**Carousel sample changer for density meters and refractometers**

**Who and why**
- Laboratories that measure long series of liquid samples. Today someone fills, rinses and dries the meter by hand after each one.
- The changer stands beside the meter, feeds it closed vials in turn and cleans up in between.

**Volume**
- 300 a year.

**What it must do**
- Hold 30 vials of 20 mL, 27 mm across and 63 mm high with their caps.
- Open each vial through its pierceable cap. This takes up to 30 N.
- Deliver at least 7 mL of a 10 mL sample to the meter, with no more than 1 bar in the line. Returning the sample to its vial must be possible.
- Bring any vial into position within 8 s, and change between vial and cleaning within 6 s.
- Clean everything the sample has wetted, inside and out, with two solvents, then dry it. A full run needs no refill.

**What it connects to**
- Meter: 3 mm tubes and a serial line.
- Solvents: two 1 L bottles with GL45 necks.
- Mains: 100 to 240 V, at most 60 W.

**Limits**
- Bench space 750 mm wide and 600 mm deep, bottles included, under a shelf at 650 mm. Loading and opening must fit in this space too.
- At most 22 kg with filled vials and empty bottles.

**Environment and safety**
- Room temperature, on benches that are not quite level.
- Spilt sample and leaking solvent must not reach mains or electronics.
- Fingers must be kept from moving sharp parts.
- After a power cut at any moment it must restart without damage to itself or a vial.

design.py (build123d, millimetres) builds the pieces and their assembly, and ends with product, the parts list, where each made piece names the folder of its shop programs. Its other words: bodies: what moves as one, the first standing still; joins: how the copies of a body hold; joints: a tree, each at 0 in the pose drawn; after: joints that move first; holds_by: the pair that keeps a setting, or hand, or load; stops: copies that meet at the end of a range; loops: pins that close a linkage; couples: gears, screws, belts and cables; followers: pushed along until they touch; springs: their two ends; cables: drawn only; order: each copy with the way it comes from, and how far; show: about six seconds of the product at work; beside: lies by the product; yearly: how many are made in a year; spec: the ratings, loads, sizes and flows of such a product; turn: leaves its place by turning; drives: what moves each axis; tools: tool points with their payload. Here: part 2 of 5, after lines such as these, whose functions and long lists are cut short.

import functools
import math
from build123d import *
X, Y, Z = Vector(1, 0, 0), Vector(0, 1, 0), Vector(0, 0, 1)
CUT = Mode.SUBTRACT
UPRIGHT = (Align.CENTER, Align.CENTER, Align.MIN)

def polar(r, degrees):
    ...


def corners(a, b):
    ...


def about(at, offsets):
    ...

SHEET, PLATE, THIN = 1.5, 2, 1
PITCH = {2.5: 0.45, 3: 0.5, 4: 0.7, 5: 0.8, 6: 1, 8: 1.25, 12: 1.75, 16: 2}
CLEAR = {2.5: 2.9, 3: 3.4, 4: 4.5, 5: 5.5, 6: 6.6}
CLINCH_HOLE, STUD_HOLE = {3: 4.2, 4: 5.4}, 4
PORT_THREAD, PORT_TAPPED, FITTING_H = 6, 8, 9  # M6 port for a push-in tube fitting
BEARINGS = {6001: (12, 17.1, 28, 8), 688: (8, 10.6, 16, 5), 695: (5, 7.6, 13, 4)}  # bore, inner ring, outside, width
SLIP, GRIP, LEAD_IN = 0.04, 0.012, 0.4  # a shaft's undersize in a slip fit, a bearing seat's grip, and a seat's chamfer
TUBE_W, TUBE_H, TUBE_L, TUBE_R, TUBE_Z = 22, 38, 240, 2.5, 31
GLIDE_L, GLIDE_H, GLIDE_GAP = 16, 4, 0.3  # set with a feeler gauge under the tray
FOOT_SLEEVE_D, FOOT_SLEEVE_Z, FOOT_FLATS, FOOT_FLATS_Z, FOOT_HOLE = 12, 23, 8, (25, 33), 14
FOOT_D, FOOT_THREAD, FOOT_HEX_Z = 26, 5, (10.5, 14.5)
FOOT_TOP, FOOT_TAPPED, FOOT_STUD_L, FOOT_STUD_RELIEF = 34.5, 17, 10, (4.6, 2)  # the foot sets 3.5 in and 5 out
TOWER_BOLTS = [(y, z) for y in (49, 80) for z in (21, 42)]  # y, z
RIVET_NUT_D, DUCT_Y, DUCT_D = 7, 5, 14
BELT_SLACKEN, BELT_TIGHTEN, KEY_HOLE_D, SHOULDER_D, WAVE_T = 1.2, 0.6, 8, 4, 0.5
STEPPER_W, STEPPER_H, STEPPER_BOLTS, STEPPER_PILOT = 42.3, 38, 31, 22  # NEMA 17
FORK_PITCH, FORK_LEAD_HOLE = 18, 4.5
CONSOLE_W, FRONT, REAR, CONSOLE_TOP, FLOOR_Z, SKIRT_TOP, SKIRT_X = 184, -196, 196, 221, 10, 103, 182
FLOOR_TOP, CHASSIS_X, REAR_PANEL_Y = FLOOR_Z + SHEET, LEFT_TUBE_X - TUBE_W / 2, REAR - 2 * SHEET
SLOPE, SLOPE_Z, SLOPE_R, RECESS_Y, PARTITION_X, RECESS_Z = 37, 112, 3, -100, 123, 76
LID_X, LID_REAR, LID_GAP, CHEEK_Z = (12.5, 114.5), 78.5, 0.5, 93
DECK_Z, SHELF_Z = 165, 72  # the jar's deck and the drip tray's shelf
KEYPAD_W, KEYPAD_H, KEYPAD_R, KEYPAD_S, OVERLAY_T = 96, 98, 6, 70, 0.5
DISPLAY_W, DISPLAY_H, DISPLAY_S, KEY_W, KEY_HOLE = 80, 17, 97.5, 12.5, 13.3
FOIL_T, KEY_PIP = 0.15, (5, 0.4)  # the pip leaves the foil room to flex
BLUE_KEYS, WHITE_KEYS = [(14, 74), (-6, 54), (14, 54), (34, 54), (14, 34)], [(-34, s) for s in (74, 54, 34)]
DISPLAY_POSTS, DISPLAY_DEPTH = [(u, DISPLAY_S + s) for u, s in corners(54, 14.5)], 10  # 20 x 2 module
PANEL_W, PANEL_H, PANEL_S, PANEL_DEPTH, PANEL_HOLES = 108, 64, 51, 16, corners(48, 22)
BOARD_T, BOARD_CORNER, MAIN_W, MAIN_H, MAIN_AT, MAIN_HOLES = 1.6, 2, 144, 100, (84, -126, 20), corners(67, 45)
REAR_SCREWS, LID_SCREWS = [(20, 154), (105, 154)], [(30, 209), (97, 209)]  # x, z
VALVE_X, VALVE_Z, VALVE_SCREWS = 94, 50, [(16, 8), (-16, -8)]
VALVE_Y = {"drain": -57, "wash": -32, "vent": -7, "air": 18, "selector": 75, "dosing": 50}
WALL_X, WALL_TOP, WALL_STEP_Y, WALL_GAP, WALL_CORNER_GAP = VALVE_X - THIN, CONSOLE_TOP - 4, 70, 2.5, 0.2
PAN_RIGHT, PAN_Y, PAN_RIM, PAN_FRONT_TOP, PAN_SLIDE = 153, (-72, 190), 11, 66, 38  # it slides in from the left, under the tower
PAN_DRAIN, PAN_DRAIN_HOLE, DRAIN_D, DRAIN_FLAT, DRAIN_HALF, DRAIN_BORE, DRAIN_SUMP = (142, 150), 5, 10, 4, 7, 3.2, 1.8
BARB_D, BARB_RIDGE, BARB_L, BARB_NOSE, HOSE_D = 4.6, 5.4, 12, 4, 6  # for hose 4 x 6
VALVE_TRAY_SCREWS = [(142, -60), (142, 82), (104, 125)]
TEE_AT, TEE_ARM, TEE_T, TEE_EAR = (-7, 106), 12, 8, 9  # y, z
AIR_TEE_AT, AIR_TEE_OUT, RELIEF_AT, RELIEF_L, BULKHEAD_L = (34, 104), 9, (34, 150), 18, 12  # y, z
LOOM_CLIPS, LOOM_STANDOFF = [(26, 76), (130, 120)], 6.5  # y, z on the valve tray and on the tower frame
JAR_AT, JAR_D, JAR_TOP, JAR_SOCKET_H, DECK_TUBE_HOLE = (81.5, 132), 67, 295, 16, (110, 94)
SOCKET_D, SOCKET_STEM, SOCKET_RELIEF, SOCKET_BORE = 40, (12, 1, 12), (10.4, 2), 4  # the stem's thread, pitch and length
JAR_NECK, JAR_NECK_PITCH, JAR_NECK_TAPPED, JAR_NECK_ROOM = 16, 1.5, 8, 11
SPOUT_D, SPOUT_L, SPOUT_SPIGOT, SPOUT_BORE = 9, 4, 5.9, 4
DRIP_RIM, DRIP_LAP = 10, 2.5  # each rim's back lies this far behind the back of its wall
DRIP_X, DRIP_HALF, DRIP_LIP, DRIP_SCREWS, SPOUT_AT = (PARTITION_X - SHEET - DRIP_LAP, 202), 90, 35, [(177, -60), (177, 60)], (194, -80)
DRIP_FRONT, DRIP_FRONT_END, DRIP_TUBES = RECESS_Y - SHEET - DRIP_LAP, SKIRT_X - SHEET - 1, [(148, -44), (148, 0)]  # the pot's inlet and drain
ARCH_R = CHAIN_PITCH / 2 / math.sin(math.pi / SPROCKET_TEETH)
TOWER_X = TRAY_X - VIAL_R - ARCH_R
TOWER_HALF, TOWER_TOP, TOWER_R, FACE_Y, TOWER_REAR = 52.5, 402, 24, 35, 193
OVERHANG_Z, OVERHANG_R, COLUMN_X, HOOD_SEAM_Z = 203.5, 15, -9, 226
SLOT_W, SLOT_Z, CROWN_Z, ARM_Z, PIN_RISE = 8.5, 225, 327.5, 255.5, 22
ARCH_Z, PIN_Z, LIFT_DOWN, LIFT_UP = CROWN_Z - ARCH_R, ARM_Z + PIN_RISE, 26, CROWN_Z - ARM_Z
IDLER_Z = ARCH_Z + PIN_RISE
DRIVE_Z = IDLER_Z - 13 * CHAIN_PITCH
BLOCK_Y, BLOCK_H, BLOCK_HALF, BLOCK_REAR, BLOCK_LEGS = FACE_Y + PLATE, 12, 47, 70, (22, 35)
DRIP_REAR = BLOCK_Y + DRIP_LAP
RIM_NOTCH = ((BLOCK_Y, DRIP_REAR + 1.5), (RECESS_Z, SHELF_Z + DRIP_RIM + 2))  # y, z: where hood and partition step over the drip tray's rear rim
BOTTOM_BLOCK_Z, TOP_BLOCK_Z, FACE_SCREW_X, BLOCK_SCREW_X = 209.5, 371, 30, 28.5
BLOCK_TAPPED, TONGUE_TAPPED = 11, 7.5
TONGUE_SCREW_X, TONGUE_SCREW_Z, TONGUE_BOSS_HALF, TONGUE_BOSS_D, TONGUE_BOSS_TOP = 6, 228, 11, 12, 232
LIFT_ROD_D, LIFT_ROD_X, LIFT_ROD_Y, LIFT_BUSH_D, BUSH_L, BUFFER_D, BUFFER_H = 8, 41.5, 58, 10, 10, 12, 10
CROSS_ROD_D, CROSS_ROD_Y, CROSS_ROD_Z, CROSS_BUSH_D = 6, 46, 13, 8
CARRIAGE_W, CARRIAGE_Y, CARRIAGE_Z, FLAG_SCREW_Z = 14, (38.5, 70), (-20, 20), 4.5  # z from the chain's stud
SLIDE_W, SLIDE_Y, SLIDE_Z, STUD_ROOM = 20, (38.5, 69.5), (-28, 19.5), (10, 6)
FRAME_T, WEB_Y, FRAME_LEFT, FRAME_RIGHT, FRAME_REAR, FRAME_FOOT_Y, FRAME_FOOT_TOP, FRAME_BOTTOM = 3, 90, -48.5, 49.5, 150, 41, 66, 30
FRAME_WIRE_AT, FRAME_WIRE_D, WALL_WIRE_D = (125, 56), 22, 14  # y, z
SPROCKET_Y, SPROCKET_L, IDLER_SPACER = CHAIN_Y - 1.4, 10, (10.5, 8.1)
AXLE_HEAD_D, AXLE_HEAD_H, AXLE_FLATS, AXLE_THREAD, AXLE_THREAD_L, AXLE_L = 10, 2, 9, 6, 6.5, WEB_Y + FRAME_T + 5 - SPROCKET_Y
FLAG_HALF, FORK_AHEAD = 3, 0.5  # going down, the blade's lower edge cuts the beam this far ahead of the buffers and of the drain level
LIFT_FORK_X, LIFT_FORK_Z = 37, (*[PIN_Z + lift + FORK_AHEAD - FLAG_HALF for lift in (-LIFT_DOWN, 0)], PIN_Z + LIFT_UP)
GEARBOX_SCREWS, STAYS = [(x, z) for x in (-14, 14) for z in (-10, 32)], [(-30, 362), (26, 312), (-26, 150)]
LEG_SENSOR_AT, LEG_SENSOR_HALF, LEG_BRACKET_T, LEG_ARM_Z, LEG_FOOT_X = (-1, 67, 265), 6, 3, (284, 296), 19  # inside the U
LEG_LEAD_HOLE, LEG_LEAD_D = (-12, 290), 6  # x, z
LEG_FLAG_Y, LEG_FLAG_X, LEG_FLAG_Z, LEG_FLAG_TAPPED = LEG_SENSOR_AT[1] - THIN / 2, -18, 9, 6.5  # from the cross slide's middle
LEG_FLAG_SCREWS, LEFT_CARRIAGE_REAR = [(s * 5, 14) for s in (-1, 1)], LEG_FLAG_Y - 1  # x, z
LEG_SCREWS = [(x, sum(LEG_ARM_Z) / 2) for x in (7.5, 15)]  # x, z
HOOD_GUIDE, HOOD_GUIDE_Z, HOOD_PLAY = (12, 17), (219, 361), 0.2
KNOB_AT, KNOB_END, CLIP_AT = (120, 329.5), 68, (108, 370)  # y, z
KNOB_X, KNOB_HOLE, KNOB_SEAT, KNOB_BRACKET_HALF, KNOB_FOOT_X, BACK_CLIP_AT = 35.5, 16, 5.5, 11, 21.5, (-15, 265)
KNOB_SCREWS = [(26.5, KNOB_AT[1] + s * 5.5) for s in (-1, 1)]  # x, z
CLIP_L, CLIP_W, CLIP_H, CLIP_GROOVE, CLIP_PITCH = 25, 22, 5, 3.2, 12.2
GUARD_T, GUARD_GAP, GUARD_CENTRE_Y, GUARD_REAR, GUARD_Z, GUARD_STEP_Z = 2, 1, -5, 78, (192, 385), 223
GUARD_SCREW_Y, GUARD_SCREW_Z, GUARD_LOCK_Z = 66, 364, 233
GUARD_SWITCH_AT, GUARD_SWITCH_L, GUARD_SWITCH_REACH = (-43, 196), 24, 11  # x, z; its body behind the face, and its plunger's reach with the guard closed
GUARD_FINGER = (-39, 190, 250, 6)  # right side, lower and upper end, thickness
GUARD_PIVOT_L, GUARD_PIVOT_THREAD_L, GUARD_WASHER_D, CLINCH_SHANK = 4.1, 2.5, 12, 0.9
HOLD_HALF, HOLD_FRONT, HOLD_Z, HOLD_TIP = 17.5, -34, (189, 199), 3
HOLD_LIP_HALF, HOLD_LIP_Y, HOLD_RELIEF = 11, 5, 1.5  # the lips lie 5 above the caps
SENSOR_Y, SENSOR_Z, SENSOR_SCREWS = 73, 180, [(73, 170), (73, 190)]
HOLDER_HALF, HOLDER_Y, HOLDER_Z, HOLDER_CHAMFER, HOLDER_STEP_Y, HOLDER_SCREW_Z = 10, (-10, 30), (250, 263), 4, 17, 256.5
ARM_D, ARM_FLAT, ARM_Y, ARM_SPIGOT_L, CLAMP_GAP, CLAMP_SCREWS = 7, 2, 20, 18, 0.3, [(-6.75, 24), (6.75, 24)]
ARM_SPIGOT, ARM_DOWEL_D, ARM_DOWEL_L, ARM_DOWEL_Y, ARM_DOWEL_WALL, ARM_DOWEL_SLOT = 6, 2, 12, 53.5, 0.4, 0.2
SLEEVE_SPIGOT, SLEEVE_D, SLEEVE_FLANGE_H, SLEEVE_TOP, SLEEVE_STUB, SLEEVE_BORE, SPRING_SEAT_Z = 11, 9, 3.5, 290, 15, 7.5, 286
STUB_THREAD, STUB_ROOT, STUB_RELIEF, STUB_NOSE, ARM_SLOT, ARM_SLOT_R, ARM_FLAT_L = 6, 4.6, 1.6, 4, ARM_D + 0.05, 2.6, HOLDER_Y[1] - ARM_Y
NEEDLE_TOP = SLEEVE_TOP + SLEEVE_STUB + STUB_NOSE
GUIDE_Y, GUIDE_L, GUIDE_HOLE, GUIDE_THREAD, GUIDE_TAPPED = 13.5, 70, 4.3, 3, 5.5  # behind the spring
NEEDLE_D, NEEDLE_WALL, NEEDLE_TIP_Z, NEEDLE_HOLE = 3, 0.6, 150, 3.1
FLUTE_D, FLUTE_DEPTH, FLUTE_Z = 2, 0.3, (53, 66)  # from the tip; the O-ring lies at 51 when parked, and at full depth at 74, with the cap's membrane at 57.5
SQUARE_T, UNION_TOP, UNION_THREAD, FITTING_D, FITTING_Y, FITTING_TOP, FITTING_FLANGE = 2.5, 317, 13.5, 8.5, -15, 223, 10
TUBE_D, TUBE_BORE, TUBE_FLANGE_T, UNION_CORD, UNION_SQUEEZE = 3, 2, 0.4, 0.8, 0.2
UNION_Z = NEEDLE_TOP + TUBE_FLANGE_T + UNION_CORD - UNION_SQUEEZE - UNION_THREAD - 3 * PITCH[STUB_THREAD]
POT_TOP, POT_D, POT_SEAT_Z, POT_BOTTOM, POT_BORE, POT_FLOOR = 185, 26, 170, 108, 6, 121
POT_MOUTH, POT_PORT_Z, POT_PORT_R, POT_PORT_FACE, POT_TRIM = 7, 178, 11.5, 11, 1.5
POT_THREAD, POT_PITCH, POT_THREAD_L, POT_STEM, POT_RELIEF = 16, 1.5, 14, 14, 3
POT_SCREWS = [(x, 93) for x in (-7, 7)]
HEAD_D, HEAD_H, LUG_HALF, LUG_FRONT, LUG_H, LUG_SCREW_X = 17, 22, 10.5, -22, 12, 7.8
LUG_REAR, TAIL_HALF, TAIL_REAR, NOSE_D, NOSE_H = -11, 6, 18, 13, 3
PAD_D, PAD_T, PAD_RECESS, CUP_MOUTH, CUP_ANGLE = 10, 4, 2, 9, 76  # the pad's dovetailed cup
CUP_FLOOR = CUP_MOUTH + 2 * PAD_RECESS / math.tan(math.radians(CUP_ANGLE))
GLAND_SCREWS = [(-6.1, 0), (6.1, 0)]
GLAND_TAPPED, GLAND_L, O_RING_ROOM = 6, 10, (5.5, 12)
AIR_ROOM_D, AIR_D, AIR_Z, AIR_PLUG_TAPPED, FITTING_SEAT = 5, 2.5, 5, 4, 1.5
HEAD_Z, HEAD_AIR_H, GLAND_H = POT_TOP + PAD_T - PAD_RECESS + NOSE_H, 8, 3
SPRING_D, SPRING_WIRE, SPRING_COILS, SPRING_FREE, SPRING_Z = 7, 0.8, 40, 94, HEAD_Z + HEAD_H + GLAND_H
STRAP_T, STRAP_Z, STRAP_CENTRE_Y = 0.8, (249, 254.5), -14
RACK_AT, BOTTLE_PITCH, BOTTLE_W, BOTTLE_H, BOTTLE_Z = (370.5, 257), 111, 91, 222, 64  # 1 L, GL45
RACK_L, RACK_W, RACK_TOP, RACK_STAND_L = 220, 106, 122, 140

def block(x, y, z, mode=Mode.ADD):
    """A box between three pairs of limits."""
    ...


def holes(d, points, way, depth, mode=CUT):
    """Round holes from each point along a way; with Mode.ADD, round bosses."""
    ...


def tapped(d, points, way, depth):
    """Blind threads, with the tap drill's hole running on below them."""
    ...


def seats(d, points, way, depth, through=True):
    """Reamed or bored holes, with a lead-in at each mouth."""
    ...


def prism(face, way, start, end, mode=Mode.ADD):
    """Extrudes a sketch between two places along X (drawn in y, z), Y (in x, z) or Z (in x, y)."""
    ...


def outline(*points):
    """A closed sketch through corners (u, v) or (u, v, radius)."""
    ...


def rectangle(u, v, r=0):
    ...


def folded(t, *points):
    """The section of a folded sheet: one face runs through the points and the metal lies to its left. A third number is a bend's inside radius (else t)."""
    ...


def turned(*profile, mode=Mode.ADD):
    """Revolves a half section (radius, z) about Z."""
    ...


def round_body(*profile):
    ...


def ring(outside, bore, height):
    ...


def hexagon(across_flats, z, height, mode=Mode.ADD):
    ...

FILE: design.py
def make_lid():
    with BuildPart() as piece:
        prism(folded(SHEET, (LID_REAR, CONSOLE_TOP - 18), (LID_REAR, CONSOLE_TOP), (RECESS_Y + LID_GAP, CONSOLE_TOP)), X, *LID_X)
        holes(CLEAR[3], [(x, LID_REAR, z) for x, z in LID_SCREWS], -Y, SHEET)
    return piece.part


def keypad_windows(margin):
    with BuildSketch() as windows:
        with Locations((0, DISPLAY_S)):
            RectangleRounded(DISPLAY_W + margin, DISPLAY_H + margin, 2)
        with Locations(*BLUE_KEYS, *WHITE_KEYS):
            RectangleRounded(KEY_HOLE + margin, KEY_HOLE + margin, 1.5)
    return windows.sketch


def make_keypad_plate():
    with BuildPart() as piece:
        with BuildSketch():
            with Locations((0, KEYPAD_S)):
                RectangleRounded(KEYPAD_W + 28, KEYPAD_H + 20, 3)
        extrude(amount=-SHEET)
        extrude(keypad_windows(0.6), -SHEET, mode=CUT)
        holes(CLINCH_HOLE[3], DISPLAY_POSTS + about((0, PANEL_S), PANEL_HOLES), -Z, SHEET)
    return piece.part


def overlay_outline():
    with BuildSketch() as edge:
        with Locations((0, KEYPAD_S)):
            RectangleRounded(KEYPAD_W - 1, KEYPAD_H - 1, KEYPAD_R - 0.5)
    return edge.sketch


def make_overlay():
    """The spacer layer under the front foil."""
    with BuildPart() as piece:
        extrude(overlay_outline(), OVERLAY_T)
        extrude(keypad_windows(0), OVERLAY_T, mode=CUT)
    return piece.part


def make_front_foil():
    """Clear and unbroken: it closes the keys and the display's window, and the keys are pressed through it."""
    with BuildPart() as piece:
        extrude(overlay_outline(), FOIL_T)
    return piece.part


def bare_board(width, height, screws):
    with BuildPart() as piece:
        with BuildSketch():
            RectangleRounded(width, height, BOARD_CORNER)
        extrude(amount=BOARD_T)
        holes(3.2, screws, Z, BOARD_T)
    return piece.part


def make_main_board():
    return bare_board(MAIN_W, MAIN_H, MAIN_HOLES)


def make_panel_board():
    return bare_board(PANEL_W, PANEL_H, PANEL_HOLES)


def make_valve_tray():
    """The wet bay: a pan, welded at its corners and piped to waste, under every valve and tube joint. Its left and front sides rise to the cover, and wall it off from mains, pump and board."""
    (front, rear), rim, relief, low_top = PAN_Y, FLOOR_TOP + PAN_RIM, 2 * THIN + 0.5, DECK_Z - SHEET - WALL_GAP
    low, left, right, narrow = FLOOR_TOP + relief, VALVE_X + WALL_CORNER_GAP, PAN_RIGHT - THIN - WALL_CORNER_GAP, DRIP_X[0] - 1.5
    with BuildPart() as piece:
        prism(folded(THIN, (WALL_X, rim), (WALL_X, FLOOR_TOP), (PAN_RIGHT, FLOOR_TOP), (PAN_RIGHT, rim)), Y, front + relief, rear - relief)
        prism(folded(THIN, (front, rim), (front, FLOOR_TOP), (rear, FLOOR_TOP), (rear, rim)), X, WALL_X + relief, PAN_RIGHT - relief)
        prism(outline((front, low), (rear, low), (rear, low_top, 2), (WALL_STEP_Y, low_top, 2), (WALL_STEP_Y, WALL_TOP, 2), (front, WALL_TOP)), X, WALL_X, VALVE_X)
        prism(outline((left, low), (right, low), (right, PAN_FRONT_TOP, 2), (narrow, PAN_FRONT_TOP, 2), (narrow, WALL_TOP, 2), (left, WALL_TOP)), Y, front, front + THIN)
        block((PAN_RIGHT - THIN, PAN_RIGHT), PAN_Y, (low, rim))
        block((left, right), (rear - THIN, rear), (low, rim))
        holes(CLINCH_HOLE[3], [(x, y, FLOOR_TOP) for x, y in VALVE_TRAY_SCREWS], Z, THIN)
        holes(PAN_DRAIN_HOLE, [(*PAN_DRAIN, FLOOR_TOP)], Z, THIN)
        holes(CLINCH_HOLE[3], [(WALL_X, y - v, VALVE_Z + u) for y in VALVE_Y.values() for u, v in VALVE_SCREWS] + [(WALL_X, TEE_AT[0], TEE_AT[1] - TEE_EAR)], X, THIN)
        holes(10.2, [(WALL_X, *AIR_TEE_AT), (WALL_X, *RELIEF_AT)], X, THIN)
        holes(WALL_WIRE_D, [(WALL_X, *FRAME_WIRE_AT)], X, THIN)
    return piece.part


def drain_blank():
    r, end = DRAIN_D / 2, DRAIN_HALF + BARB_L
    return round_body((0, -DRAIN_HALF), (r, -DRAIN_HALF), (r, DRAIN_HALF), (BARB_D / 2, DRAIN_HALF), (BARB_D / 2, end - BARB_NOSE), (BARB_RIDGE / 2, end - BARB_NOSE), (BARB_RIDGE / 2, end - BARB_NOSE + 0.5),
                      (DRAIN_BORE / 2 + 0.4, end), (0, end))


def make_pan_drain():
    """Lies under the pan, welded on by its flat; z runs to the rear, along its hose barb."""
    r = DRAIN_D / 2
    with BuildPart() as piece:
        add(drain_blank())
        holes(DRAIN_BORE, [(0, 0, 0)], Z, DRAIN_HALF + BARB_L)
        block((DRAIN_FLAT, r), (-r, r), (-DRAIN_HALF, DRAIN_HALF), CUT)
        holes(PAN_DRAIN_HOLE, [(DRAIN_FLAT, 0, 0)], -X, DRAIN_FLAT + DRAIN_SUMP)
    return piece.part


def make_jar_socket():
    """Takes the desiccant jar's M16 neck; dry air leaves below."""
    (stem, pitch, length), (root, relief), r = SOCKET_STEM, SOCKET_RELIEF, SOCKET_D / 2
    with BuildPart() as piece:
        turned((0, -length), (root / 2, -length), (stem / 2, 0.8 - length), (stem / 2, -relief), (root / 2, -relief), (root / 2, 0), (r, 0), (r, JAR_SOCKET_H - 1), (r - 1, JAR_SOCKET_H), (0, JAR_SOCKET_H))
        holes(JAR_NECK, [(0, 0, JAR_SOCKET_H)], -Z, JAR_NECK_TAPPED)
        holes(JAR_NECK - JAR_NECK_PITCH, [(0, 0, JAR_SOCKET_H)], -Z, JAR_NECK_ROOM)
        holes(SOCKET_BORE, [(0, 0, -length)], Z, length + JAR_SOCKET_H)
        tapped(PORT_THREAD, [(0, 0, -length)], Z, PORT_TAPPED)
    return piece.part


def make_drip_tray():
    """Cheek, partition, tower face and column end above its floor, inside three rims that are welded tight at their corners. Spills run off to the right."""
    (left, edge), rim, relief = DRIP_X, SHELF_Z + DRIP_RIM, 2 * THIN + 0.5
    lip_x, lip_z = polar(7, -DRIP_LIP)
    column, low, corner = TOWER_X + COLUMN_X - DRIP_LAP, SHELF_Z + relief, left + THIN + WALL_CORNER_GAP
    with BuildPart() as piece:
        prism(folded(THIN, (column, SHELF_Z), (edge - 1, SHELF_Z), (edge - 1 + lip_x, SHELF_Z + lip_z)), Y, -DRIP_HALF, DRIP_HALF)
        prism(folded(THIN, (left, rim), (left, SHELF_Z), (column + 1, SHELF_Z)), Y, DRIP_FRONT + relief, DRIP_REAR - relief)
        prism(folded(THIN, (DRIP_FRONT, rim), (DRIP_FRONT, SHELF_Z), (0, SHELF_Z)), X, left + relief, DRIP_FRONT_END)
        prism(folded(THIN, (0, SHELF_Z), (DRIP_REAR, SHELF_Z), (DRIP_REAR, rim)), X, left + relief, column - THIN)
        block((left, left + THIN), (DRIP_FRONT, DRIP_REAR), (low, rim))
        for y in (DRIP_FRONT, DRIP_REAR - THIN):
            block((corner, left + relief), (y, y + THIN), (low, rim))
        holes(CLEAR[3], [(x, y, SHELF_Z) for x, y in DRIP_SCREWS], Z, THIN)
        holes(6, [(x, y, SHELF_Z) for x, y in (SPOUT_AT, *DRIP_TUBES)], Z, THIN)
    return piece.part


def make_drain_spout():
    r, spigot, bore = SPOUT_D / 2, SPOUT_SPIGOT / 2, SPOUT_BORE / 2
    return round_body((bore, -SPOUT_L), (r - 0.5, -SPOUT_L), (r, 0.5 - SPOUT_L), (r, 0), (spigot, 0), (spigot, THIN), (bore, THIN))


# ================================================================ tower
def tower_outline():
    return outline((-TOWER_HALF, RECESS_Z), (COLUMN_X, RECESS_Z), (COLUMN_X, OVERHANG_Z, SHEET), (TOWER_HALF, OVERHANG_Z, OVERHANG_R), (TOWER_HALF, TOWER_TOP, TOWER_R), (-TOWER_HALF, TOWER_TOP, TOWER_R))


def arch(r, bottom):
    return outline((-r, bottom), (r, bottom), (r, ARCH_Z + r, r), (-r, ARCH_Z + r, r))


FACE_SCREWS = [(s * FACE_SCREW_X, z + BLOCK_H / 2) for z in (BOTTOM_BLOCK_Z, TOP_BLOCK_Z) for s in (-1, 1)]
BLOCK_SCREWS = [(s * BLOCK_SCREW_X, z + BLOCK_H / 2) for z in (BOTTOM_BLOCK_Z, TOP_BLOCK_Z) for s in (-1, 1)]


def make_tower_face():
    with BuildPart() as piece:
        prism(tower_outline(), Y, FACE_Y, BLOCK_Y)
        prism(arch(ARCH_R + SLOT_W / 2, SLOT_Z), Y, FACE_Y, BLOCK_Y, CUT)
        holes(CLEAR[4], [(x, FACE_Y, z) for x, z in FACE_SCREWS], Y, PLATE)
        holes(CLEAR[4], [(0, FACE_Y, TOP_BLOCK_Z + BLOCK_H / 2)], Y, PLATE)
        holes(CLINCH_HOLE[4], [(x - ARCH_R, FACE_Y, z) for x, z in POT_SCREWS], Y, PLATE)
        holes(10.2, [(GUARD_SWITCH_AT[0], FACE_Y, GUARD_SWITCH_AT[1])], Y, PLATE)
    return piece.part


def make_tongue():
    """The island inside the slot."""
    with BuildPart() as piece:
        prism(arch(ARCH_R - SLOT_W / 2, SLOT_Z + 0.2), Y, FACE_Y, BLOCK_Y)
        holes(CLEAR[2.5], [(s * TONGUE_SCREW_X, FACE_Y, TONGUE_SCREW_Z) for s in (-1, 1)], Y, PLATE)
    return piece.part


def make_hood():
    """No lead or tube passes through it: with the knob pulled off and the two tube clips undone, it lifts away."""
    r = TOWER_R - SHEET
    with BuildPart() as piece:
        prism(folded(SHEET, (TOWER_HALF, HOOD_SEAM_Z), (TOWER_HALF, TOWER_TOP, r), (-TOWER_HALF, TOWER_TOP, r), (-TOWER_HALF, RECESS_Z)), Y, BLOCK_Y, TOWER_REAR)
        block((-TOWER_HALF, SHEET - TOWER_HALF), *RIM_NOTCH, CUT)
        holes(CLINCH_HOLE[3], [(-TOWER_HALF, y, z) for y, z in ((GUARD_SCREW_Y, GUARD_SCREW_Z), (GUARD_SCREW_Y, GUARD_LOCK_Z), CLIP_AT)], X, SHEET)
        holes(CLINCH_HOLE[3], [(TOWER_HALF, GUARD_SCREW_Y, GUARD_SCREW_Z)], -X, SHEET)
        holes(KNOB_HOLE, [(TOWER_HALF, *KNOB_AT)], -X, SHEET)
    return piece.part


def make_hood_guide():
    """Four of them, welded behind the face, locate the hood, which lifts off for service."""
    with BuildPart() as piece:
        prism(outline((0, 0), (HOOD_GUIDE[0], 0, 2), (*HOOD_GUIDE, 2), (0, HOOD_GUIDE[1])), X, -SHEET / 2, SHEET / 2)
    return piece.part


def make_column_cover():
    with BuildPart() as piece:
        prism(folded(SHEET, (COLUMN_X, RECESS_Z), (COLUMN_X, OVERHANG_Z), (TOWER_HALF, OVERHANG_Z, OVERHANG_R - SHEET), (TOWER_HALF, HOOD_SEAM_Z)), Y, BLOCK_Y, TOWER_REAR)
        holes(CLINCH_HOLE[3], [(COLUMN_X, y, z) for y, z in SENSOR_SCREWS], -X, SHEET)
        holes(6, [(COLUMN_X, SENSOR_Y, SENSOR_Z)], -X, SHEET)
    return piece.part


def make_tower_back():
    with BuildPart() as piece:
        prism(tower_outline(), Y, TOWER_REAR, TOWER_REAR + SHEET)
        holes(CLEAR[4], [(x, TOWER_REAR, z) for x, z in STAYS], Y, SHEET)
        holes(CLINCH_HOLE[3], [(BACK_CLIP_AT[0], TOWER_REAR, BACK_CLIP_AT[1])], Y, SHEET)
    return piece.part


def make_tower_frame():
    """A web for the needle drive, a flange that stiffens it, and a foot that is bolted to the left tube."""
    back, foot, bend = WEB_Y + FRAME_T, CHASSIS_X - SHEET - TOWER_X, 2 * FRAME_T
    top, low, heel = TOP_BLOCK_Z + BLOCK_H, BOTTOM_BLOCK_Z - 1, PAN_RIGHT + 1.5 - TOWER_X
    with BuildPart() as piece:
        prism(outline((FRAME_LEFT + bend, FRAME_BOTTOM), (heel, FRAME_BOTTOM, 2), (heel, FLOOR_TOP), (foot - bend, FLOOR_TOP), (foot - bend, low, 6), (FRAME_RIGHT, low, 14), (FRAME_RIGHT, top, 10), (FRAME_LEFT + bend, top, 6)), Y, WEB_Y, back)
        prism(folded(FRAME_T, (FRAME_LEFT, FRAME_REAR), (FRAME_LEFT, WEB_Y), (FRAME_LEFT + bend + 1, WEB_Y)), Z, FRAME_BOTTOM, STAYS[0][1] - 2)
        prism(folded(FRAME_T, (foot, FRAME_FOOT_Y), (foot, back), (foot - bend - 1, back)), Z, FLOOR_TOP + 2, FRAME_FOOT_TOP)
        holes(CLEAR[5], [(foot, y, z) for y, z in TOWER_BOLTS], -X, FRAME_T)
        holes(FRAME_WIRE_D, [(FRAME_LEFT, *FRAME_WIRE_AT)], X, FRAME_T)
        with BuildSketch(Plane.XZ.offset(-WEB_Y)):
            for d, spots in ((CLEAR[4], BLOCK_SCREWS + STAYS), (6.1, [(0, IDLER_Z)]), (FORK_LEAD_HOLE, [(LIFT_FORK_X, z) for z in LIFT_FORK_Z]), (LEG_LEAD_D, [LEG_LEAD_HOLE]), (CLEAR[3], KNOB_SCREWS),
                             (3, [(LIFT_FORK_X + s * FORK_PITCH / 2, z) for z in LIFT_FORK_Z for s in (-1, 1)] + LEG_SCREWS)):
                with Locations(*spots):
                    Circle(d / 2)
            with Locations((0, DRIVE_Z)):  # slots to tension the chain
                SlotCenterToCenter(2, 14.4, rotation=90)
                with Locations(*GEARBOX_SCREWS):
                    SlotCenterToCenter(2, CLEAR[4], rotation=90)
        extrude(amount=-FRAME_T, mode=CUT)
    return piece.part


def end_block():
    """Holds the lift rods between the face and the frame's web."""
    inner, outer = BLOCK_LEGS
    side = [(BLOCK_HALF, BLOCK_Y, 1), (BLOCK_HALF, BLOCK_REAR, 1), (outer, BLOCK_REAR, 5.5), (outer, WEB_Y, 1), (inner, WEB_Y, 1), (inner, BLOCK_REAR, 5.5)]
    prism(outline(*side, *[(-x, y, r) for x, y, r in side[::-1]]), Z, 0, BLOCK_H)
    seats(LIFT_ROD_D, [(s * LIFT_ROD_X, LIFT_ROD_Y, 0) for s in (-1, 1)], Z, BLOCK_H)
    holes(3, [(s * LIFT_ROD_X, BLOCK_REAR, BLOCK_H / 2) for s in (-1, 1)], -Y, BLOCK_REAR - LIFT_ROD_Y)
    tapped(4, [(s * FACE_SCREW_X, BLOCK_Y, BLOCK_H / 2) for s in (-1, 1)], Y, BLOCK_TAPPED)
    tapped(4, [(s * BLOCK_SCREW_X, WEB_Y, BLOCK_H / 2) for s in (-1, 1)], -Y, BLOCK_TAPPED)


def make_top_block():
    with BuildPart() as piece:
        end_block()
        tapped(4, [(0, BLOCK_Y, BLOCK_H / 2)], Y, BLOCK_TAPPED)
    return piece.part


def make_bottom_block():
    with BuildPart() as piece:
        end_block()
        block((-TONGUE_BOSS_HALF, TONGUE_BOSS_HALF), (BLOCK_Y, BLOCK_Y + TONGUE_BOSS_D), (BLOCK_H, TONGUE_BOSS_TOP - BOTTOM_BLOCK_Z))
        tapped(2.5, [(s * TONGUE_SCREW_X, BLOCK_Y, TONGUE_SCREW_Z - BOTTOM_BLOCK_Z) for s in (-1, 1)], Y, TONGUE_TAPPED)
    return piece.part


def carriage_body(rear):
    front = CARRIAGE_Y[0]
    prism(rectangle((front, rear), CARRIAGE_Z, 1), X, -CARRIAGE_W / 2, CARRIAGE_W / 2)
    seats(LIFT_BUSH_D, [(0, LIFT_ROD_Y, CARRIAGE_Z[0])], Z, CARRIAGE_Z[1] - CARRIAGE_Z[0])
    seats(CROSS_ROD_D, [(-CARRIAGE_W / 2, CROSS_ROD_Y, s * CROSS_ROD_Z) for s in (-1, 1)], X, CARRIAGE_W)
    holes(3, [(0, front, s * CROSS_ROD_Z) for s in (-1, 1)], Y, CROSS_ROD_Y - front)


def make_carriage_block():
    """On the right; it carries the lift flag."""
    rear = CARRIAGE_Y[1]
    with BuildPart() as piece:
        carriage_body(rear)
        holes(3, [(0, rear, s * FLAG_SCREW_Z) for s in (-1, 1)], -Y, rear - LIFT_ROD_Y)
    return piece.part


def make_left_carriage_block():
    """The leg flag passes behind it."""
    with BuildPart() as piece:
        carriage_body(LEFT_CARRIAGE_REAR)
    return piece.part

def make_cross_slide():
    front, rear = SLIDE_Y
    with BuildPart() as piece:
        prism(rectangle((-SLIDE_W / 2, SLIDE_W / 2), SLIDE_Z, 1), Y, front, rear)
        seats(CROSS_BUSH_D, [(-SLIDE_W / 2, CROSS_ROD_Y, s * CROSS_ROD_Z) for s in (-1, 1)], X, SLIDE_W)
        seats(ARM_SPIGOT, [(0, front, -PIN_RISE)], Y, rear - front, False)
        holes(ARM_DOWEL_D, [(0, ARM_DOWEL_Y, SLIDE_Z[0])], Z, ARM_DOWEL_L + 1)
        seats(BEARINGS[695][2] - GRIP, [(0, rear, 0)], -Y, BEARINGS[695][3], False)
        holes(STUD_ROOM[0], [(0, rear, 0)], -Y, STUD_ROOM[1])
        block((-SLIDE_W / 2, SLIDE_W / 2), (LEG_FLAG_Y, rear), (LEG_FLAG_Z, SLIDE_Z[1]), CUT)  # the leg flag's seat
        tapped(3, [(x, LEG_FLAG_Y, z) for x, z in LEG_FLAG_SCREWS], -Y, LEG_FLAG_TAPPED)
    return piece.part


def make_leg_flag():
    """On the vial's leg its blade fills the leg sensor's slot, from full depth to 15 above the drain level."""
    (low, high), right, inner = SLIDE_Z, SLIDE_W / 2, -SLIDE_W / 2 - 0.5
    with BuildPart() as piece:
        prism(outline((LEG_FLAG_X, low, 1), (inner, low, 1), (inner, LEG_FLAG_Z, 0.5), (right, LEG_FLAG_Z, 1), (right, high, 1), (LEG_FLAG_X, high, 1)), Y, LEG_FLAG_Y, LEG_FLAG_Y + THIN)
        holes(CLEAR[3], [(x, LEG_FLAG_Y, z) for x, z in LEG_FLAG_SCREWS], Y, THIN)
    return piece.part


def make_lift_flag():
    rear, blade = CARRIAGE_Y[1], LIFT_FORK_X - LIFT_ROD_X - THIN / 2
    with BuildPart() as piece:
        prism(folded(THIN, (blade, rear + 13), (blade, rear), (5.5, rear)), Z, -9, 9)
        for s in (-1, 1):
            block((blade, blade + THIN), (rear + 6, rear + 13), (s * FLAG_HALF, s * 9), CUT)
        holes(CLEAR[3], [(0, rear, s * FLAG_SCREW_Z) for s in (-1, 1)], Y, THIN)
    return piece.part


def make_leg_bracket():
    """Reaches between the chain's strands, and holds the leg sensor with its slot toward the vial's leg."""
    (x, y, z), (low, high), t, half = LEG_SENSOR_AT, LEG_ARM_Z, LEG_BRACKET_T, LEG_SENSOR_HALF
    with BuildPart() as piece:
        prism(folded(t, (LEG_FOOT_X, WEB_Y), (x - t, WEB_Y), (x - t, y)), Z, low, high)
        prism(outline((y - half, z - 15, 2), (y + half, z - 15, 2), (y + half, low, 3), (y + 12, low), (y + 12, high), (y - half, high, 6)), X, x - t, x)
        holes(3, [(x, y, z + s * FORK_PITCH / 2) for s in (-1, 1)], -X, t)
        holes(FORK_LEAD_HOLE, [LEG_SENSOR_AT], -X, t)
        holes(CLEAR[3], [(u, WEB_Y, h) for u, h in LEG_SCREWS], -Y, t)
    return piece.part


def make_knob_bracket():
    """Carries the potentiometer on the frame, inside the hood."""
    (y, z), back = KNOB_AT, WEB_Y + FRAME_T
    with BuildPart() as piece:
        prism(folded(PLATE, (KNOB_FOOT_X, back), (KNOB_X + PLATE, back), (KNOB_X + PLATE, y + KNOB_BRACKET_HALF)), Z, z - KNOB_BRACKET_HALF, z + KNOB_BRACKET_HALF)
        holes(7.2, [(KNOB_X, y, z)], X, PLATE)
        holes(3, [(u, back, h) for u, h in KNOB_SCREWS], Y, PLATE)
    return piece.part


def make_idler_axle():
    """Its head shows at the crown of the slot; z runs toward the web."""
    head, r, stem, journal = AXLE_HEAD_D / 2, (BEARINGS[688][0] - 0.01) / 2, AXLE_THREAD / 2, WEB_Y - SPROCKET_Y - 0.5
    with BuildPart() as piece:
        turned((0, -AXLE_HEAD_H), (head - LEAD_IN, -AXLE_HEAD_H), (head, LEAD_IN - AXLE_HEAD_H), (head, 0), (r, 0), (r, journal - LEAD_IN), (r - LEAD_IN, journal),
               (stem, journal), (stem, AXLE_L - 0.7), (stem - 0.7, AXLE_L), (0, AXLE_L))
        for s in (-1, 1):  # spanner flats
            block((s * AXLE_FLATS / 2, s * head), (-head, head), (-AXLE_HEAD_H, 0), CUT)
    return piece.part


def make_idler_spacer():
    return ring(*IDLER_SPACER, WEB_Y - SPROCKET_Y - SPROCKET_L)


def make_buffer():
    return ring(BUFFER_D, LIFT_ROD_D - 0.25, BUFFER_H)


def make_guard():
    """With its thumb screw out it swings up, and stays: a wave washer on each pivot presses it on a rubber washer."""
    r = TOWER_HALF + GUARD_GAP + GUARD_T
    front = GUARD_CENTRE_Y - r
    with BuildPart() as piece:
        prism(folded(GUARD_T, (-r, GUARD_REAR), (-r, front, r - GUARD_T), (r, front, r - GUARD_T), (r, GUARD_REAR)), Z, *GUARD_Z)
        step_x, step_y = polar(r + 10, 210)  # the left side steps over the console
        prism(outline((0, GUARD_CENTRE_Y), (0, GUARD_REAR), (-r - 10, GUARD_REAR), (-r - 10, GUARD_CENTRE_Y + step_y), (step_x, GUARD_CENTRE_Y + step_y)), Z, GUARD_Z[0], GUARD_STEP_Z, CUT)
        holes(SHOULDER_D + 0.3, [(-r, GUARD_SCREW_Y, GUARD_SCREW_Z)], X, 2 * r)
        holes(CLEAR[3], [(-r, GUARD_SCREW_Y, GUARD_LOCK_Z)], X, GUARD_T)
    return piece.part


def make_guard_finger():
    """Cemented inside the guard's left wall; it reaches down before the tower's face and holds the guard switch closed."""
    (right, low, high, t), wall, rear = GUARD_FINGER, -TOWER_HALF - GUARD_GAP, BLOCK_Y - GUARD_SWITCH_REACH
    with BuildPart() as piece:
        prism(outline((wall + 2, low, 2), (wall + 2, GUARD_STEP_Z + 1), (wall, GUARD_STEP_Z + 1), (wall, high), (right, high), (right, low, 2)), Y, rear - t, rear)
    return piece.part


def make_guard_pad():
    with BuildPart() as piece:
        with BuildSketch():
            with Locations((38, 0)):
                RectangleRounded(90, 12, 1)
            Circle(2, mode=CUT)
        extrude(amount=GUARD_GAP)
    return piece.part


def make_tube_clip():
    """Two grooves keep a pair of tubes against the tower."""
    with BuildPart() as piece:
        with BuildSketch():
            RectangleRounded(CLIP_L, CLIP_W, 2)
            Circle(CLEAR[3] / 2, mode=CUT)
        extrude(amount=CLIP_H)
        with GridLocations(0, CLIP_PITCH, 1, 2):
            Box(CLIP_L, CLIP_GROOVE, CLIP_GROOVE, align=UPRIGHT, mode=CUT)
    return piece.part


def make_hold_down():
    """Its lips keep the vial in the tray while the needle pulls out. The origin lies on the vial's axis."""
    (low, high), bend, half = HOLD_Z, 2 * SHEET, HOLD_LIP_Y
    with BuildPart() as piece:
        prism(folded(SHEET, (HOLD_HALF, HOLD_FRONT), (HOLD_HALF, FACE_Y), (-HOLD_HALF, FACE_Y), (-HOLD_HALF, HOLD_FRONT)), Z, low, high)
        prism(outline((HOLD_FRONT, low + HOLD_TIP), (FACE_Y - 6, high), (HOLD_FRONT, high)), X, -HOLD_HALF, HOLD_HALF, CUT)
        block((-HOLD_HALF, HOLD_HALF), (-half - HOLD_RELIEF, half + HOLD_RELIEF), (low, low + bend + 0.5), CUT)
        prism(folded(SHEET, (-HOLD_HALF, low + bend + 1), (-HOLD_HALF, low), (-HOLD_LIP_HALF, low)), Y, -half, half)
        prism(folded(SHEET, (HOLD_LIP_HALF, low), (HOLD_HALF, low), (HOLD_HALF, low + bend + 1)), Y, -half, half)
        fillet([edge for edge in piece.edges().filter_by(Axis.Z) if abs(abs(edge.center().X) - HOLD_LIP_HALF) < 1e-6], 3)
    return piece.part


def make_sensor_bracket():
    """Carries the hold-down and the vial sensor on the column."""
    low, high, reach = SENSOR_Z - 16, HOLD_Z[1] - 1.5, ARCH_R + 12
    with BuildPart() as piece:
        prism(folded(SHEET, (COLUMN_X, SENSOR_Y + 12), (COLUMN_X, FACE_Y), (reach, FACE_Y)), Z, low, high)
        prism(outline((COLUMN_X + 14, low), (reach, low), (reach, HOLD_Z[0]), (COLUMN_X + 14, HOLD_Z[0], 2)), Y, FACE_Y, FACE_Y + SHEET, CUT)
        holes(CLEAR[3], [(COLUMN_X, y, z) for y, z in SENSOR_SCREWS], X, SHEET)
        holes(6, [(COLUMN_X, SENSOR_Y, SENSOR_Z)], X, SHEET)
    return piece.part


# ================================================================ needle unit
def make_needle_arm():
    """z runs from its front end into the cross slide, where a dowel clocks it. The holder seats on the flat underneath and against the flat's shoulder."""
    r, spigot, shoulder = ARM_D / 2, (ARM_SPIGOT - SLIP / 2) / 2, SLIDE_Y[0] - ARM_Y
    end = shoulder + ARM_SPIGOT_L
    with BuildPart() as piece:
        turned((0, 0), (r - 0.4, 0), (r, 0.4), (r, shoulder), (spigot, shoulder), (spigot, end - 1), (spigot - 0.4, end), (0, end))
        block((ARM_FLAT, r), (-r, r), (0, ARM_FLAT_L), CUT)
        holes(ARM_DOWEL_D, [(-r, 0, ARM_DOWEL_Y - ARM_Y)], X, ARM_D)
    return piece.part


def make_needle_holder():
    (front, rear), (low, high), h, c = HOLDER_Y, HOLDER_Z, HOLDER_HALF, HOLDER_CHAMFER
    with BuildPart() as piece:
        prism(outline((c - h, front), (h - c, front), (h, front + c), (h, rear), (-h, rear), (-h, front + c)), Z, low, high)
        block((-h, h), (HOLDER_STEP_Y, rear), (ARM_Z + ARM_D / 2 - CLAMP_GAP, high), CUT)
        prism(rectangle((-ARM_SLOT / 2, ARM_SLOT / 2), (HOLDER_STEP_Y, rear + 5), ARM_SLOT_R), Z, ARM_Z - ARM_FLAT, high, CUT)
        seats(SLEEVE_SPIGOT, [(0, 0, high)], -Z, high - low, False)
        holes(3, [(-h, 0, HOLDER_SCREW_Z)], X, 2 * h)
        holes(2.5, [(x, y, low) for x, y in CLAMP_SCREWS], Z, high - low)
        holes(GUIDE_HOLE, [(0, GUIDE_Y, low)], Z, high - low)
    return piece.part


def make_arm_clamp():
    with BuildPart() as piece:
        prism(rectangle((-HOLDER_HALF, HOLDER_HALF), (HOLDER_STEP_Y + 0.5, HOLDER_Y[1]), 1), Z, 0, HOLDER_Z[1] - ARM_Z - ARM_D / 2)
        holes(CLEAR[2.5], CLAMP_SCREWS, Z, HOLDER_Z[1] - ARM_Z - ARM_D / 2)
    return piece.part


def make_tube_strap():
    """A loop in front of the holder that guides the air tube."""
    r = HOLDER_HALF + STRAP_T
    front = STRAP_CENTRE_Y - r
    with BuildPart() as piece:
        prism(folded(STRAP_T, (-r, -5), (-r, front, HOLDER_HALF), (r, front, HOLDER_HALF), (r, 4.5)), Z, *STRAP_Z)
        prism(outline((-4.5, STRAP_Z[0]), (4.5, STRAP_Z[0]), (4.5, HOLDER_SCREW_Z + 4.5, 3), (-4.5, HOLDER_SCREW_Z + 4.5, 3)), X, HOLDER_HALF, r)
        holes(CLEAR[3], [(HOLDER_HALF, 0, HOLDER_SCREW_Z)], X, STRAP_T)
    return piece.part


def make_needle_sleeve():
    """Sits in the holder, houses the spring, and carries the needle in its nose, on which the union clamps the sample tube's flange."""
    (low, seat), spigot, r, end = HOLDER_Z, (SLEEVE_SPIGOT - SLIP) / 2, SLEEVE_D / 2, SLEEVE_TOP + SLEEVE_STUB
    root, crest = STUB_ROOT / 2, STUB_THREAD / 2
    with BuildPart() as piece:
        turned((0, low), (spigot - 0.4, low), (spigot, low + 0.4), (spigot, seat), (HOLDER_HALF, seat), (HOLDER_HALF, seat + SLEEVE_FLANGE_H), (r, seat + SLEEVE_FLANGE_H), (r, SLEEVE_TOP),
               (root, SLEEVE_TOP), (root, SLEEVE_TOP + STUB_RELIEF), (crest, SLEEVE_TOP + STUB_RELIEF), (crest, end - 0.7), (root, end), (root, NEEDLE_TOP), (0, NEEDLE_TOP))
        holes(SLEEVE_BORE, [(0, 0, low)], Z, SPRING_SEAT_Z - low)
        holes(NEEDLE_HOLE, [(0, 0, low)], Z, NEEDLE_TOP - low)
    return piece.part


def make_needle():
    """Two flutes lead the air from the sealing head through the pierced cap, however tightly that hugs the needle."""
    length = NEEDLE_TOP - NEEDLE_TIP_Z
    with BuildPart() as piece:
        Cylinder(NEEDLE_D / 2, length, align=UPRIGHT)
        Cylinder(NEEDLE_D / 2 - NEEDLE_WALL, length, align=UPRIGHT, mode=CUT)
        prism(outline((-NEEDLE_D / 2, 0), (NEEDLE_D / 2, 0), (NEEDLE_D / 2, NEEDLE_D)), Y, -NEEDLE_D, NEEDLE_D, CUT)  # bevel that pierces the cap
        with PolarLocations((NEEDLE_D + FLUTE_D) / 2 - FLUTE_DEPTH, 2):
            add(round_body((0, FLUTE_Z[0] - FLUTE_D / 2), (FLUTE_D / 2, FLUTE_Z[0] - FLUTE_D / 2, FLUTE_D / 2), (FLUTE_D / 2, FLUTE_Z[1] + FLUTE_D / 2, FLUTE_D / 2), (0, FLUTE_Z[1] + FLUTE_D / 2)), mode=CUT)
    return piece.part


def make_square_washer():
    with BuildPart() as piece:
        with BuildSketch():
            RectangleRounded(12, 12, 1.5)
            Circle(3.1, mode=CUT)
        extrude(amount=SQUARE_T)
    return piece.part


def make_sample_union():
    """It stands 1 clear of the square washer, so all its draw goes through an O-ring on to the tube's flange."""
    top, r = UNION_TOP - UNION_Z, SLEEVE_D / 2
    with BuildPart() as piece:
        turned((0, 0), (r, 0), (r, top - 0.5), (r - 0.5, top), (0, top))
        tapped(STUB_THREAD, [(0, 0, 0)], Z, UNION_THREAD)
        holes(TUBE_D, [(0, 0, 0)], Z, top)
    return piece.part


def make_sealing_head():
    """Air comes in at the lug and goes down round the needle. The guide screw in its tail keeps it from turning and ends its drop.
    Its nose carries the pad into the cap's recess, so that the head stays 3 clear of the cap's rim."""
    r, side = HEAD_D / 2, [(LUG_HALF, LUG_FRONT, 5), (LUG_HALF, LUG_REAR, 10), (TAIL_HALF, TAIL_REAR, 5)]
    with BuildPart() as piece:
        prism(outline(*side, *[(-x, y, corner) for x, y, corner in side[::-1]]), Z, 0, LUG_H)
        Cylinder(r, HEAD_H, align=UPRIGHT)
        turned((0, 0), (0, PAD_RECESS - NOSE_H), (CUP_FLOOR / 2, PAD_RECESS - NOSE_H), (CUP_MOUTH / 2, -NOSE_H), (NOSE_D / 2, -NOSE_H), (NOSE_D / 2, 0))
        holes(AIR_ROOM_D, [(0, 0, -NOSE_H)], Z, NOSE_H + HEAD_AIR_H)
        holes(NEEDLE_HOLE, [(0, 0, 0)], Z, HEAD_H)
        seats(O_RING_ROOM[0], [(0, 0, HEAD_H)], -Z, O_RING_ROOM[1], False)
        tapped(2.5, [(x, y, HEAD_H) for x, y in GLAND_SCREWS], -Z, GLAND_TAPPED)
        holes(FITTING_FLANGE, [(0, FITTING_Y, LUG_H)], -Z, FITTING_SEAT)
        holes(AIR_D, [(0, FITTING_Y, LUG_H)], -Z, LUG_H - AIR_Z)
        holes(AIR_D, [(0, LUG_FRONT, AIR_Z)], Y, -LUG_FRONT)
        holes(3, [(0, LUG_FRONT, AIR_Z)], Y, AIR_PLUG_TAPPED)
        holes(2.5, [(s * LUG_SCREW_X, FITTING_Y, 0) for s in (-1, 1)], Z, LUG_H)
        tapped(GUIDE_THREAD, [(0, GUIDE_Y, LUG_H)], -Z, GUIDE_TAPPED)
    return piece.part


def make_gland():
    """Two screws hold it on the head; its spigot keeps the O-ring in, and the spring bears on its top."""
    r, bore, spigot = HEAD_D / 2, NEEDLE_HOLE / 2, O_RING_ROOM[0] / 2 - 0.05
    with BuildPart() as piece:
        turned((bore, -GLAND_L), (spigot - 0.3, -GLAND_L), (spigot, 0.3 - GLAND_L), (spigot, 0), (r, 0), (r, GLAND_H - 0.3), (r - 0.3, GLAND_H), (bore, GLAND_H))
        holes(CLEAR[2.5], GLAND_SCREWS, Z, GLAND_H)
    return piece.part


def make_air_fitting():
    """The plate draws it down on the air tube's flanged end."""
    top, r, flange = FITTING_TOP - HEAD_Z - LUG_H, FITTING_D / 2, FITTING_FLANGE / 2 - 0.05
    return round_body((NEEDLE_D / 2, -FITTING_SEAT), (flange, -FITTING_SEAT), (flange, 0), (r, 0), (r, top - 1.5), (r - 1.5, top), (NEEDLE_D / 2, top))


def make_fitting_plate():
    with BuildPart() as piece:
        with BuildSketch():
            RectangleRounded(2 * LUG_HALF + 1, 12, 5)
            Circle(FITTING_D / 2 + 0.1, mode=CUT)
        extrude(amount=THIN)
        holes(CLEAR[2.5], [(s * LUG_SCREW_X, 0) for s in (-1, 1)], Z, THIN)
    return piece.part


def make_seal_pad():
    """Solid silicone, 50 Shore A: a wear part that is pushed into the head's dovetailed cup. On a cap the spring's 17.5 N press it with 0.3 MPa, by a ninth."""
    return ring(PAD_D, AIR_ROOM_D, PAD_T)


def make_head_spring():  # the coil as its envelope
    return ring(SPRING_D, SPRING_D - 2 * SPRING_WIRE, SPRING_SEAT_Z - SPRING_Z)


def make_rinse_pot():
    """A well that drains through its funnel floor. What leaves the needle falls straight to waste; fresh solvent, then dry air, come in by the side port under the pad and run down the needle's outside."""
    top, end, floor, r, stem, crest = POT_TOP - POT_SEAT_Z, POT_BOTTOM - POT_SEAT_Z, POT_FLOOR - POT_SEAT_Z, POT_D / 2, POT_STEM / 2, POT_THREAD / 2
    port, core = [(0, -POT_PORT_R, POT_PORT_Z - POT_SEAT_Z)], PORT_THREAD - PITCH[PORT_THREAD]
    with BuildPart() as piece:
        turned((0, end), (stem - 1, end), (stem, end + 1), (stem, -POT_THREAD_L), (crest, 1 - POT_THREAD_L), (crest, -POT_RELIEF), (stem, -POT_RELIEF), (stem, 0), (r, 0), (r, top - 1), (r - 1, top),
               (POT_MOUTH / 2, top), (POT_BORE / 2, top - (POT_MOUTH - POT_BORE) / 2 / math.tan(math.radians(30))), (POT_BORE / 2, floor), (0, floor - 0.3 * POT_BORE))
        holes(PORT_THREAD, [(0, 0, end)], Z, PORT_TAPPED)
        holes(core, [(0, 0, end)], Z, floor - end)
        holes(POT_PORT_FACE, port, -Y, r)
        holes(PORT_THREAD, port, Y, PORT_TAPPED)
        holes(core, port, Y, POT_PORT_R)
    return piece.part


def make_pot_bracket():
    with BuildPart() as piece:
        prism(folded(PLATE, (FACE_Y, POT_SCREWS[0][1] - 7), (FACE_Y, POT_SEAT_Z), (-POT_D / 2 - 2, POT_SEAT_Z)), X, -14, 14)
        holes(POT_THREAD + 0.3, [(0, 0, POT_SEAT_Z)], -Z, PLATE)
        with BuildSketch(Plane.XZ.offset(-FACE_Y)):  # slots to set the pot under the needle
            with Locations(*POT_SCREWS):
                SlotCenterToCenter(2 * POT_TRIM, CLEAR[4])
        extrude(amount=PLATE, mode=CUT)
    return piece.part


# ================================================================ bottle rack
def make_rack_trough():
    half, low = RACK_W / 2, BOTTLE_Z - SHEET
    with BuildPart() as piece:
        prism(folded(SHEET, (-half, RACK_TOP), (-half, low), (half, low), (half, RACK_TOP)), X, -RACK_L / 2, RACK_L / 2)
    return piece.part


def make_rack_top():
    with BuildPart() as piece:
        with BuildSketch():
            RectangleRounded(RACK_L, RACK_W, 2)
            with GridLocations(BOTTLE_PITCH, 0, 2, 1):
                RectangleRounded(BOTTLE_W + 3, BOTTLE_W + 3, 20, mode=CUT)
        extrude(amount=SHEET)
    return piece.part


def make_rack_stand():
    half, top = RACK_STAND_L / 2, BOTTLE_Z - SHEET
    with BuildPart() as piece:
        prism(folded(SHEET, (half, 0), (half, top), (-half, top), (-half, 0)), Y, 6 - RACK_W / 2, RACK_W / 2 - 6)
    return piece.part


# ================================================================ standard parts
SCREW_HEADS = {"ISO4762": {3: (5.5, 3), 4: (7, 4), 5: (8.5, 5), 6: (10, 6)}, "ISO7045": {2.5: (5, 2.1), 3: (5.6, 2.4), 4: (8, 3.1)}, "ISO7380": {3: (5.7, 1.65), 4: (7.6, 2.2)}, "ISO10642": {2.5: (5.6, 1.55), 3: (6.72, 1.86)},
               "ISO4026": {3: (3, 2.8), 4: (4, 3.2)}, "ISO4017": {4: (7, 2.8), 6: (10, GLIDE_H)}}
NUTS = {"ISO4032 M4": (4, 7, 3.2), "ISO4032 M5": (5, 8, 4.7), "ISO4035 M6": (6, 10, 3), "ISO4035 M10x1": (10, 16, 5), "ISO4035 M12x1": (12, 18, 6), "ISO4035 M16x1.5": (16, 24, 8), "ISO4035 M7x0.75": (7, 10, 2)}


@functools.cache
def make_screw(standard, d, length):
    r, tip = d / 2, 0.1 * d
    across, high = SCREW_HEADS[standard][d]
    head = {"ISO4762": [(r, 0), (across / 2, 0), (across / 2, high, tip), (0, high)], "ISO7045": [(r, 0), (across / 2, 0), (across / 2, high, 0.6 * high), (0, high)],
            "ISO7380": [(r, 0), (across / 2, 0), (across / 2, 0.45 * high, 0.4 * high), (0.2 * across, high), (0, high)], "ISO10642": [(r, -high), (across / 2, 0), (0, 0)], "ISO4026": [(r, 0), (0, 0)],
            "ISO4017": [(r, 0), (0, 0)]}[standard]
    top = head[-1][1]
    with BuildPart() as piece:
        turned((0, -length), (r - tip, -length), (r, tip - length), *head)
        if standard == "ISO4017":
            hexagon(across, 0, high)
        elif standard == "ISO7045":
            for long, wide in ((0.5 * d, 0.1 * d), (0.1 * d, 0.5 * d)):
                block((-long, long), (-wide, wide), (top - 0.55 * high, top), CUT)
        else:
            hexagon({"ISO4762": 0.8, "ISO4026": 0.5}.get(standard, 0.62) * d, top, -0.55 * high, CUT)
    return piece.part


@functools.cache
def make_nut(name):
    d, flats, high = NUTS[name]
    with BuildPart() as piece:
        hexagon(flats, 0, high)
        Hole(d / 2)
    return piece.part


@functools.cache
def make_clinch_nut(d):
    body, high = {3: (6.3, 1.5), 4: (7.9, 2)}[d]
    return round_body((d / 2, -CLINCH_SHANK), (CLINCH_HOLE[d] / 2, -CLINCH_SHANK), (CLINCH_HOLE[d] / 2, 0), (body / 2, 0), (body / 2, high), (d / 2, high))


def make_earth_stud():
    return round_body((0, 0), (2, 0), (2, 7.5), (1.5, 8), (0, 8))


def make_shoulder_screw(length, head_d, head_h, thread_l=4):
    """M3; its shoulder stands on z = 0."""
    with BuildPart() as piece:
        turned((0, -thread_l), (1.2, -thread_l), (GUIDE_THREAD / 2, 0.3 - thread_l), (GUIDE_THREAD / 2, 0), (SHOULDER_D / 2, 0), (SHOULDER_D / 2, length), (head_d / 2, length), (head_d / 2, length + head_h, 0.3), (0, length + head_h))
        hexagon(2, length + head_h, -1.5, CUT)
    return piece.part


def make_sealed_nut():
    return round_body((1.5, -CLINCH_SHANK), (CLINCH_HOLE[3] / 2, -CLINCH_SHANK), (CLINCH_HOLE[3] / 2, 0), (3.2, 0), (3.2, 1.5), (2.2, 2.5), (2.2, 6), (0, 6), (0, 5), (1.5, 5))


def make_dowel():
    """A slotted spring pin, ISO 8752, as its holes squeeze it; free, it is 2.3 across. It grips both slide and arm."""
    r, bore = ARM_DOWEL_D / 2, ARM_DOWEL_D / 2 - ARM_DOWEL_WALL
    with BuildPart() as piece:
        turned((bore, 0), (r - 0.2, 0), (r, 0.2), (r, ARM_DOWEL_L - 0.2), (r - 0.2, ARM_DOWEL_L), (bore, ARM_DOWEL_L))
        block((-ARM_DOWEL_SLOT / 2, ARM_DOWEL_SLOT / 2), (0, r), (0, ARM_DOWEL_L), CUT)
    return piece.part


def make_tube_end():
    """The sample tube's flanged end, as far as the top of its union."""
    bore, r, top = TUBE_BORE / 2, TUBE_D / 2, UNION_TOP - NEEDLE_TOP
    return round_body((bore, 0), (STUB_ROOT / 2, 0), (STUB_ROOT / 2, TUBE_FLANGE_T), (r, TUBE_FLANGE_T), (r, top), (bore, top))


def make_tube_fitting():
    with BuildPart() as piece:
        hexagon(9, 0, 5)
        holes(PORT_THREAD, [(0, 0, -6)], Z, 6 + FITTING_H, Mode.ADD)
        holes(3, [(0, 0, -6)], Z, 6 + FITTING_H)
    return piece.part


def make_loom_clip():
    """Its adhesive face lies on z = 0; the loom runs along x."""
    with BuildPart() as piece:
        prism(rectangle((-8, 8), (-8, 8), 2), Z, 0, 1.2)
        holes(12.6, [(-4, 0, LOOM_STANDOFF)], X, 8, Mode.ADD)
        holes(10.4, [(-4, 0, LOOM_STANDOFF)], X, 8)
    return piece.part


def make_bearing(name, part):
    bore, split, outside, width = BEARINGS[name]
    if part == "inner":
        return ring(split, bore, width)
    return round_body((split / 2 + 0.05, 0), (outside / 2, 0, 0.4), (outside / 2, width, 0.4), (split / 2 + 0.05, width))


def make_rod(d, length):
    r = d / 2 - 0.005
    return round_body((0, 0), (r - 0.4, 0), (r, 0.4), (r, length - 0.4), (r - 0.4, length), (0, length))


def make_grommet(hole, wall, bore, lip=1.5):
    r = hole / 2
    return round_body((bore / 2, -1), (r + lip, -1), (r + lip, 0), (r, 0), (r, wall), (r + lip, wall), (r + lip, wall + 1), (bore / 2, wall + 1))


def make_duct_bush():
    return round_body((5.5, -1), (9, -1), (9, 0), (DUCT_D / 2, 0), (DUCT_D / 2, TUBE_W + SHEET + 1), (5.5, TUBE_W + SHEET + 1))


def make_levelling_foot():
    r, stem, (low, high) = FOOT_D / 2, FOOT_THREAD / 2, FOOT_HEX_Z
    with BuildPart() as piece:
        turned((0, 0), (r, 0, 0.6), (r, 3, 1.2), (5.3, 7.8, 3), (4, low), (stem, low), (stem, FOOT_TOP - 0.5), (stem - 0.5, FOOT_TOP), (0, FOOT_TOP))
        hexagon(FOOT_FLATS, low, high - low)
    return piece.part


def make_rubber_foot(height):
    return round_body((4.5, 0), (9, 0, 1.5), (9.6, height), (2.2, height), (2.2, 5), (4.5, 5))


def make_hex_stay():
    with BuildPart() as piece:
        hexagon(7, 0, TOWER_REAR - WEB_Y - FRAME_T)
        holes(4, [(0, 0, 0)], -Z, 8, Mode.ADD)
        holes(4, [(0, 0, TOWER_REAR - WEB_Y - FRAME_T)], -Z, 10)
    return piece.part


def make_thumb_screw():
    return round_body((0, -6), (1.5, -6), (1.5, 0), (2.75, 0), (2.75, 10, 0.6), (0, 10))


def make_o_ring(bore, cord):
    with BuildPart() as piece:
        Torus((bore + cord) / 2, cord / 2)
    return piece.part


def make_stepper():
    """The origin lies on its mounting face; the shaft points to -z."""
    h, c = STEPPER_W / 2, 4
    with BuildPart() as piece:
        prism(outline((h, c - h), (h, h - c), (h - c, h), (c - h, h), (-h, h - c), (-h, c - h), (c - h, -h), (h - c, -h)), Z, 0, STEPPER_H)
        holes(STEPPER_PILOT, [(0, 0, 0)], -Z, 2, Mode.ADD)
        holes(5.04, [(0, 0, -2)], Z, 22)
        holes(3, corners(STEPPER_BOLTS / 2, STEPPER_BOLTS / 2), Z, 5.5)
        block((-h - 5, -h), (-8, 8), (STEPPER_H - 10, STEPPER_H - 1))  # six-pin socket
    return piece.part


def make_stepper_shaft():
    with BuildPart() as piece:
        holes(5, [(0, 0, -24)], Z, 43.9, Mode.ADD)
        block((2, 3), (-3, 3), (-24, -4), CUT)
    return piece.part
